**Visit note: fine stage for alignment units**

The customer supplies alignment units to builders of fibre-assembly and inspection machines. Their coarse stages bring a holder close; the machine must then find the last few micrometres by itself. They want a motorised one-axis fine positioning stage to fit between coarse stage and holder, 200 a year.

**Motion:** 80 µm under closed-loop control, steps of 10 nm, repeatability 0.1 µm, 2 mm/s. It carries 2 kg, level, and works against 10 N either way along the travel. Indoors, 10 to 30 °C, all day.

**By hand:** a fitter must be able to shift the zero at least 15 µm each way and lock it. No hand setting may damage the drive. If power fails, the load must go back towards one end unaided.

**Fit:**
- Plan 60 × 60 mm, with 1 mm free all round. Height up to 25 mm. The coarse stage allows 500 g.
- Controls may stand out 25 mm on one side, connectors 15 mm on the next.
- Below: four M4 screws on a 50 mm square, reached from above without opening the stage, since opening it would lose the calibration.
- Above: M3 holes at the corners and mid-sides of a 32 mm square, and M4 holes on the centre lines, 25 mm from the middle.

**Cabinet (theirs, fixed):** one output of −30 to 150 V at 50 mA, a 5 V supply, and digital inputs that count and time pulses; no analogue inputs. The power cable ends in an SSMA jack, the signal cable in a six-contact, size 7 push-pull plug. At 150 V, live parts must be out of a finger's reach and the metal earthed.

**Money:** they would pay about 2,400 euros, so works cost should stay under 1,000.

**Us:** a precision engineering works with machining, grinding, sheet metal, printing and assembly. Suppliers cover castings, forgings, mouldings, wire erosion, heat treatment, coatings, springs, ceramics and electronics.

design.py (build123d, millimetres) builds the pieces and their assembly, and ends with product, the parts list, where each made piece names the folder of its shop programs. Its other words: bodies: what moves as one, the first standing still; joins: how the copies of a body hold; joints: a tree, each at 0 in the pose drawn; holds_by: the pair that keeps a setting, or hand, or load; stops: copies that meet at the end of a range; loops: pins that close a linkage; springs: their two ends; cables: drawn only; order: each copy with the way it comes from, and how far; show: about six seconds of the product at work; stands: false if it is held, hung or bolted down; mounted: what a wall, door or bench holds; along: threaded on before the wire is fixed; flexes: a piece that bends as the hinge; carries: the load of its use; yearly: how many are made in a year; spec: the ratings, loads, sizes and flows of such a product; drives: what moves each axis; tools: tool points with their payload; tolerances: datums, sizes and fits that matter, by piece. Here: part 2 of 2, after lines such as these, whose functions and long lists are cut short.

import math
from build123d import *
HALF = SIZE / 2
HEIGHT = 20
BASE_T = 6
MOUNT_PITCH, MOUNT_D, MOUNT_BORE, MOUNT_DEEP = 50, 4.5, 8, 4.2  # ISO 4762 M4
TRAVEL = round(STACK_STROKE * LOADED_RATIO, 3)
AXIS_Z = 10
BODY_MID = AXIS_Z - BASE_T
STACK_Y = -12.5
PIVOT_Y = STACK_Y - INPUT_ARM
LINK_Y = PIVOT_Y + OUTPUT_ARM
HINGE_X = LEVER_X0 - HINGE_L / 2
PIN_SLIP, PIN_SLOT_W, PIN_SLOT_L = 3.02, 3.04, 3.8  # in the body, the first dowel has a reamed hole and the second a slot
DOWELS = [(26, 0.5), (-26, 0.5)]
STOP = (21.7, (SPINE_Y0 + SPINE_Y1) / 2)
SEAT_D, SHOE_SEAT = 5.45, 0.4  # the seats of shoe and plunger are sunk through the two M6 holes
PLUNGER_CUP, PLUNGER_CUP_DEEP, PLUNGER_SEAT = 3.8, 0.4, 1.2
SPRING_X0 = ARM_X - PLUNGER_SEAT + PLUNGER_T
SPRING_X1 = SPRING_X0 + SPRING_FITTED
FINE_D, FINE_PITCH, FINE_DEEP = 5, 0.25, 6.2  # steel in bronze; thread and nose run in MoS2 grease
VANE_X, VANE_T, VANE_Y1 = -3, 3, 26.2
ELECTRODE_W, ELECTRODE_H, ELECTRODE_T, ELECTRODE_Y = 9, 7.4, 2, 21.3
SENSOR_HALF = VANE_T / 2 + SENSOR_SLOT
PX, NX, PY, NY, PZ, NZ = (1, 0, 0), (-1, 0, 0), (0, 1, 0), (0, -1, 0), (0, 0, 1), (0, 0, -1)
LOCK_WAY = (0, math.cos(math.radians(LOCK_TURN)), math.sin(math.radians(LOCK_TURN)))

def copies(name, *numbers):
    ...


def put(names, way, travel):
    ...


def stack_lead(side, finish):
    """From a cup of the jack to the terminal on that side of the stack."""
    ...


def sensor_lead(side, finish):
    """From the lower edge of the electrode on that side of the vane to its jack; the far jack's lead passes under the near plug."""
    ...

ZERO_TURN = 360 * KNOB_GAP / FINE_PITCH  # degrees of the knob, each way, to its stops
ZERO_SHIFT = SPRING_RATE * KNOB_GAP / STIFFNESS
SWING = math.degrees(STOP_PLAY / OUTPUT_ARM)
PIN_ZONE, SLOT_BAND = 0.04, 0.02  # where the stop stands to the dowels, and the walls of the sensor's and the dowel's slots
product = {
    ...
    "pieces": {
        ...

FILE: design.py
        "Table screw, thread lock": {"bought": "ISO4762 M3x6"},
        "Board screw": {"bought": "ISO7045 M2x4"},
        "Jack screw": {"bought": "ISO7045 M1.6x4", "finish": "blackened steel"},
        "Block screw": {"bought": "ISO10642 M2x5"},
        "Lock screw": {"bought": "ISO4026 M2x2.5"},
    },
    "bodies": {
        "frame": ["Base-1"],
        "table": ["Table-1", *copies("Table screw, thread lock", 1, 2, 3, 4), "Spring plunger-2"],
        "lever": ["Stack shoe-1", "Piezo stack end-1"],
        "adjuster": ["Adjuster screw-1", "Stop clip-1", "Spring plunger-1"],
    },
    # The shoe's foot, the stack's ends, the electrodes and the seat disc take a film of epoxy.
    "joins": [["Dowel-1", "Base-1", "press"], ["Dowel-2", "Base-1", "press"], ["Stop pin-1", "Base-1", "press"],
              ["Stack shoe-1", "Piezo stack end-1", "glue"], ["Stack shoe-1", "Body-1", "glue"], ["Preload block-1", "Piezo stack-1", "glue"],
              ["Sensor electrode-1", "Body-1", "glue"], ["Sensor electrode-2", "Body-1", "glue"], ["Sensor socket insert-1", "Oscillator board-1", "solder"],
              ["Seat disc-1", "Seat screw, thread lock-1", "glue"], ["Discharge resistor-1", "Drive jack-1", "solder"]],
    "joints": [
        # No faces slide: the guide leaves bend. The carriage meets the stop pin STOP_PLAY from the middle.
        {"name": "x", "type": "slide", "on": "frame", "moves": "table", "at": [0, STOP[1], AXIS_Z], "axis": PX, "range": [-TRAVEL / 2, TRAVEL / 2], "flexes": "Body-1"},
        {"name": "lever", "type": "hinge", "on": "frame", "moves": "lever", "at": [HINGE_X, PIVOT_Y, AXIS_Z], "axis": NZ, "range": [-SWING, SWING], "flexes": "Body-1"},
        # Through the spring it also shifts the table, by ZERO_SHIFT at each stop
        {"name": "adjuster", "type": "screw", "on": "frame", "moves": "adjuster", "at": [HALF, STACK_Y, AXIS_Z], "axis": PX, "pitch": FINE_PITCH, "range": [-ZERO_TURN, ZERO_TURN],
         "holds_by": ["Lock screw-1", "Adjuster screw-1"]},
    ],
    "stops": [{"joint": "adjuster", "at": -ZERO_TURN, "between": ["Adjuster screw-1", "Barrel-1"]}, {"joint": "adjuster", "at": ZERO_TURN, "between": ["Stop clip-1", "Barrel-1"]}],
    "loops": [{"between": ["table", "lever"], "at": [HINGE_X, LINK_Y, AXIS_Z], "axis": PZ, "type": "slot", "along": PY}],
    "springs": [{"copy": "Return spring-1", "from": ["table", [SPRING_X0, STACK_Y, AXIS_Z]], "to": ["adjuster", [SPRING_X1, STACK_Y, AXIS_Z]]}],
    # Drive rail: -30 to 150 V, 50 mA peak, from the controller's amplifier through the coaxial jack; two PTFE leads reach the stack, the shell is the return.
    # Sensor rail: 5 V, 5 mA, from the controller through the six-pin socket, whose pins are soldered into the oscillator board; it makes 3.3 V there.
    # Each electrode reaches the board by a coaxial lead, both of one length; the vane is earthed as part of the body.
    # By pin 5 the controller switches one oscillator from electrode to electrode, 100 times a second, and times its frequency on pin 4.
    # The jack's shell and the sensor cable's shield earth the stage; current limit and fuse are the controller's.
    # The resistor across the jack discharges the stack when power fails or the cable is pulled.
    # The leads are anchored in their grooves with adhesive; their slack behind jack and board isn't drawn
    # There is no brake, fan or stop button: the controller ramps to 0 V, and the spring returns the table. No cable crosses a joint.
    "cables": [stack_lead(1, "red plastic"), stack_lead(-1, "black plastic"), sensor_lead(1, "grey plastic"), sensor_lead(-1, "white plastic")],
    # The forces are what is left for the load, each way, beside the return spring
    "drives": [{"joint": "x", "by": ["Piezo stack-1", "Piezo stack end-1"], "rated": 10, "peak": 30, "speed": 2}],
    "tools": [{"on": "Table-1", "at": [0, 0, HEIGHT], "payload_kg": 2}],
    "carries": [{"on": ["Table-1"], "newtons": 19.6}],
    "spec": {"grams": 400, "size": [None, None, HEIGHT], "volts": 150, "celsius": [10, 30], "mates": [["Base-1", f"holes {MOUNT_PITCH}"], ["Table-1", "M3"], ["Table-1", "M4"]],
             "loads": [{"on": "Table-1", "newtons": 19.6, "way": NZ, "at": [0, 0, HEIGHT]}]},
    "tolerances": {
        "Base": {"general": "ISO 2768-fH", "datums": [[0, 0, 0], *[[x, y, BASE_T - 1] for x, y in DOWELS]],
                 "features": [{"at": [x, y, BASE_T - 1], "size": "H6", "position": PIN_ZONE} for x, y in DOWELS + [STOP]]},
        "Body": {"general": "ISO 2768-fH", "datums": [[HALF - 2, 0, 0], [*DOWELS[0], BODY_MID]],
                 "features": [{"at": [x, y, BODY_MID], "size": "H7", "position": PIN_ZONE} for x, y in (DOWELS[0], STOP)]
                 + [{"at": [VANE_X + side * off, ELECTRODE_Y, BODY_MID], "place": SLOT_BAND} for side in (-1, 1) for off in (VANE_T / 2, SENSOR_HALF)]
                 + [{"at": [DOWELS[1][0], DOWELS[1][1] + side * PIN_SLOT_W / 2, BODY_MID], "place": SLOT_BAND} for side in (-1, 1)]},
    },
    # The electrodes' leads are laid in their groove before the body comes down, and plugged in before the socket block goes home.
    "order": [
        {"put": ["Base-1"]},
        put(["Dowel-1", "Dowel-2", "Stop pin-1"], PZ, 15),
        {"group": "flexure", "steps": [put("Body-1", PZ, 10), put(copies("Sensor electrode", 1, 2), PZ, 12)]},
        put("@flexure", PZ, 15), put(copies("Body screw", *range(1, 7)), NZ, 15),
        {"group": "socket", "steps": [put("Socket block-1", PZ, 10), put(["Sensor socket-1", "Sensor socket insert-1"], NY, 12), put("Socket nut-1", PY, 10),
                                      put("Oscillator board-1", PY, 10), put("Board screw-1", PY, 10)]},
        put("@socket", NY, 15), put(copies("Block screw", 1, 2), NZ, 10),
        {"group": "jack", "steps": [put("Drive jack-1", NY, 10), put("Discharge resistor-1", NZ, 5)]},
        put("@jack", NY, 10), put(copies("Jack screw", 1, 2), NY, 14),
        {"group": "actuator", "steps": [put(["Piezo stack-1", "Piezo stack end-1"], PZ, 10), put("Stack shoe-1", PX, 10), put("Preload block-1", NX, 10)]},
        {"put": ["@actuator"], "path": [[-SHOE_SEAT - 0.1, 0, 0], [0, 0, 12]]},
        put("Seat screw, thread lock-1", NX, 12),
        {"group": "spring", "steps": [put("Return spring-1", PZ, 10), put("Spring plunger-2", NX, 10)]},
        {"put": ["@spring"], "path": [[PLUNGER_SEAT + 0.1, 0, 0], [0, 0, 12]]}, put("Spring plunger-1", PX, 15),
        put("Barrel-1", PX, 12), put("Adjuster screw-1", PX, 22), put("Stop clip-1", PZ, 10), put("Lock screw-1", LOCK_WAY, 8),
        put("Seat disc-1", NX, 10),  # once the seat screw is set
        put("Coaxial adapter-1", NY, 12), put("Table-1", PZ, 12), put(copies("Table screw, thread lock", 1, 2, 3, 4), PZ, 12),
    ],
    "show": [{"move": {"adjuster": ZERO_TURN, "x": ZERO_SHIFT}, "seconds": 1.5}, {"move": {"adjuster": 0, "x": 0}, "seconds": 1.5},
             {"move": {"x": TRAVEL / 2}, "seconds": 1}, {"move": {"x": -TRAVEL / 2}, "seconds": 1.5}, {"move": {"x": 0}, "seconds": 1}],
    "stands": False,
    "mounted": ["Base-1"],
}
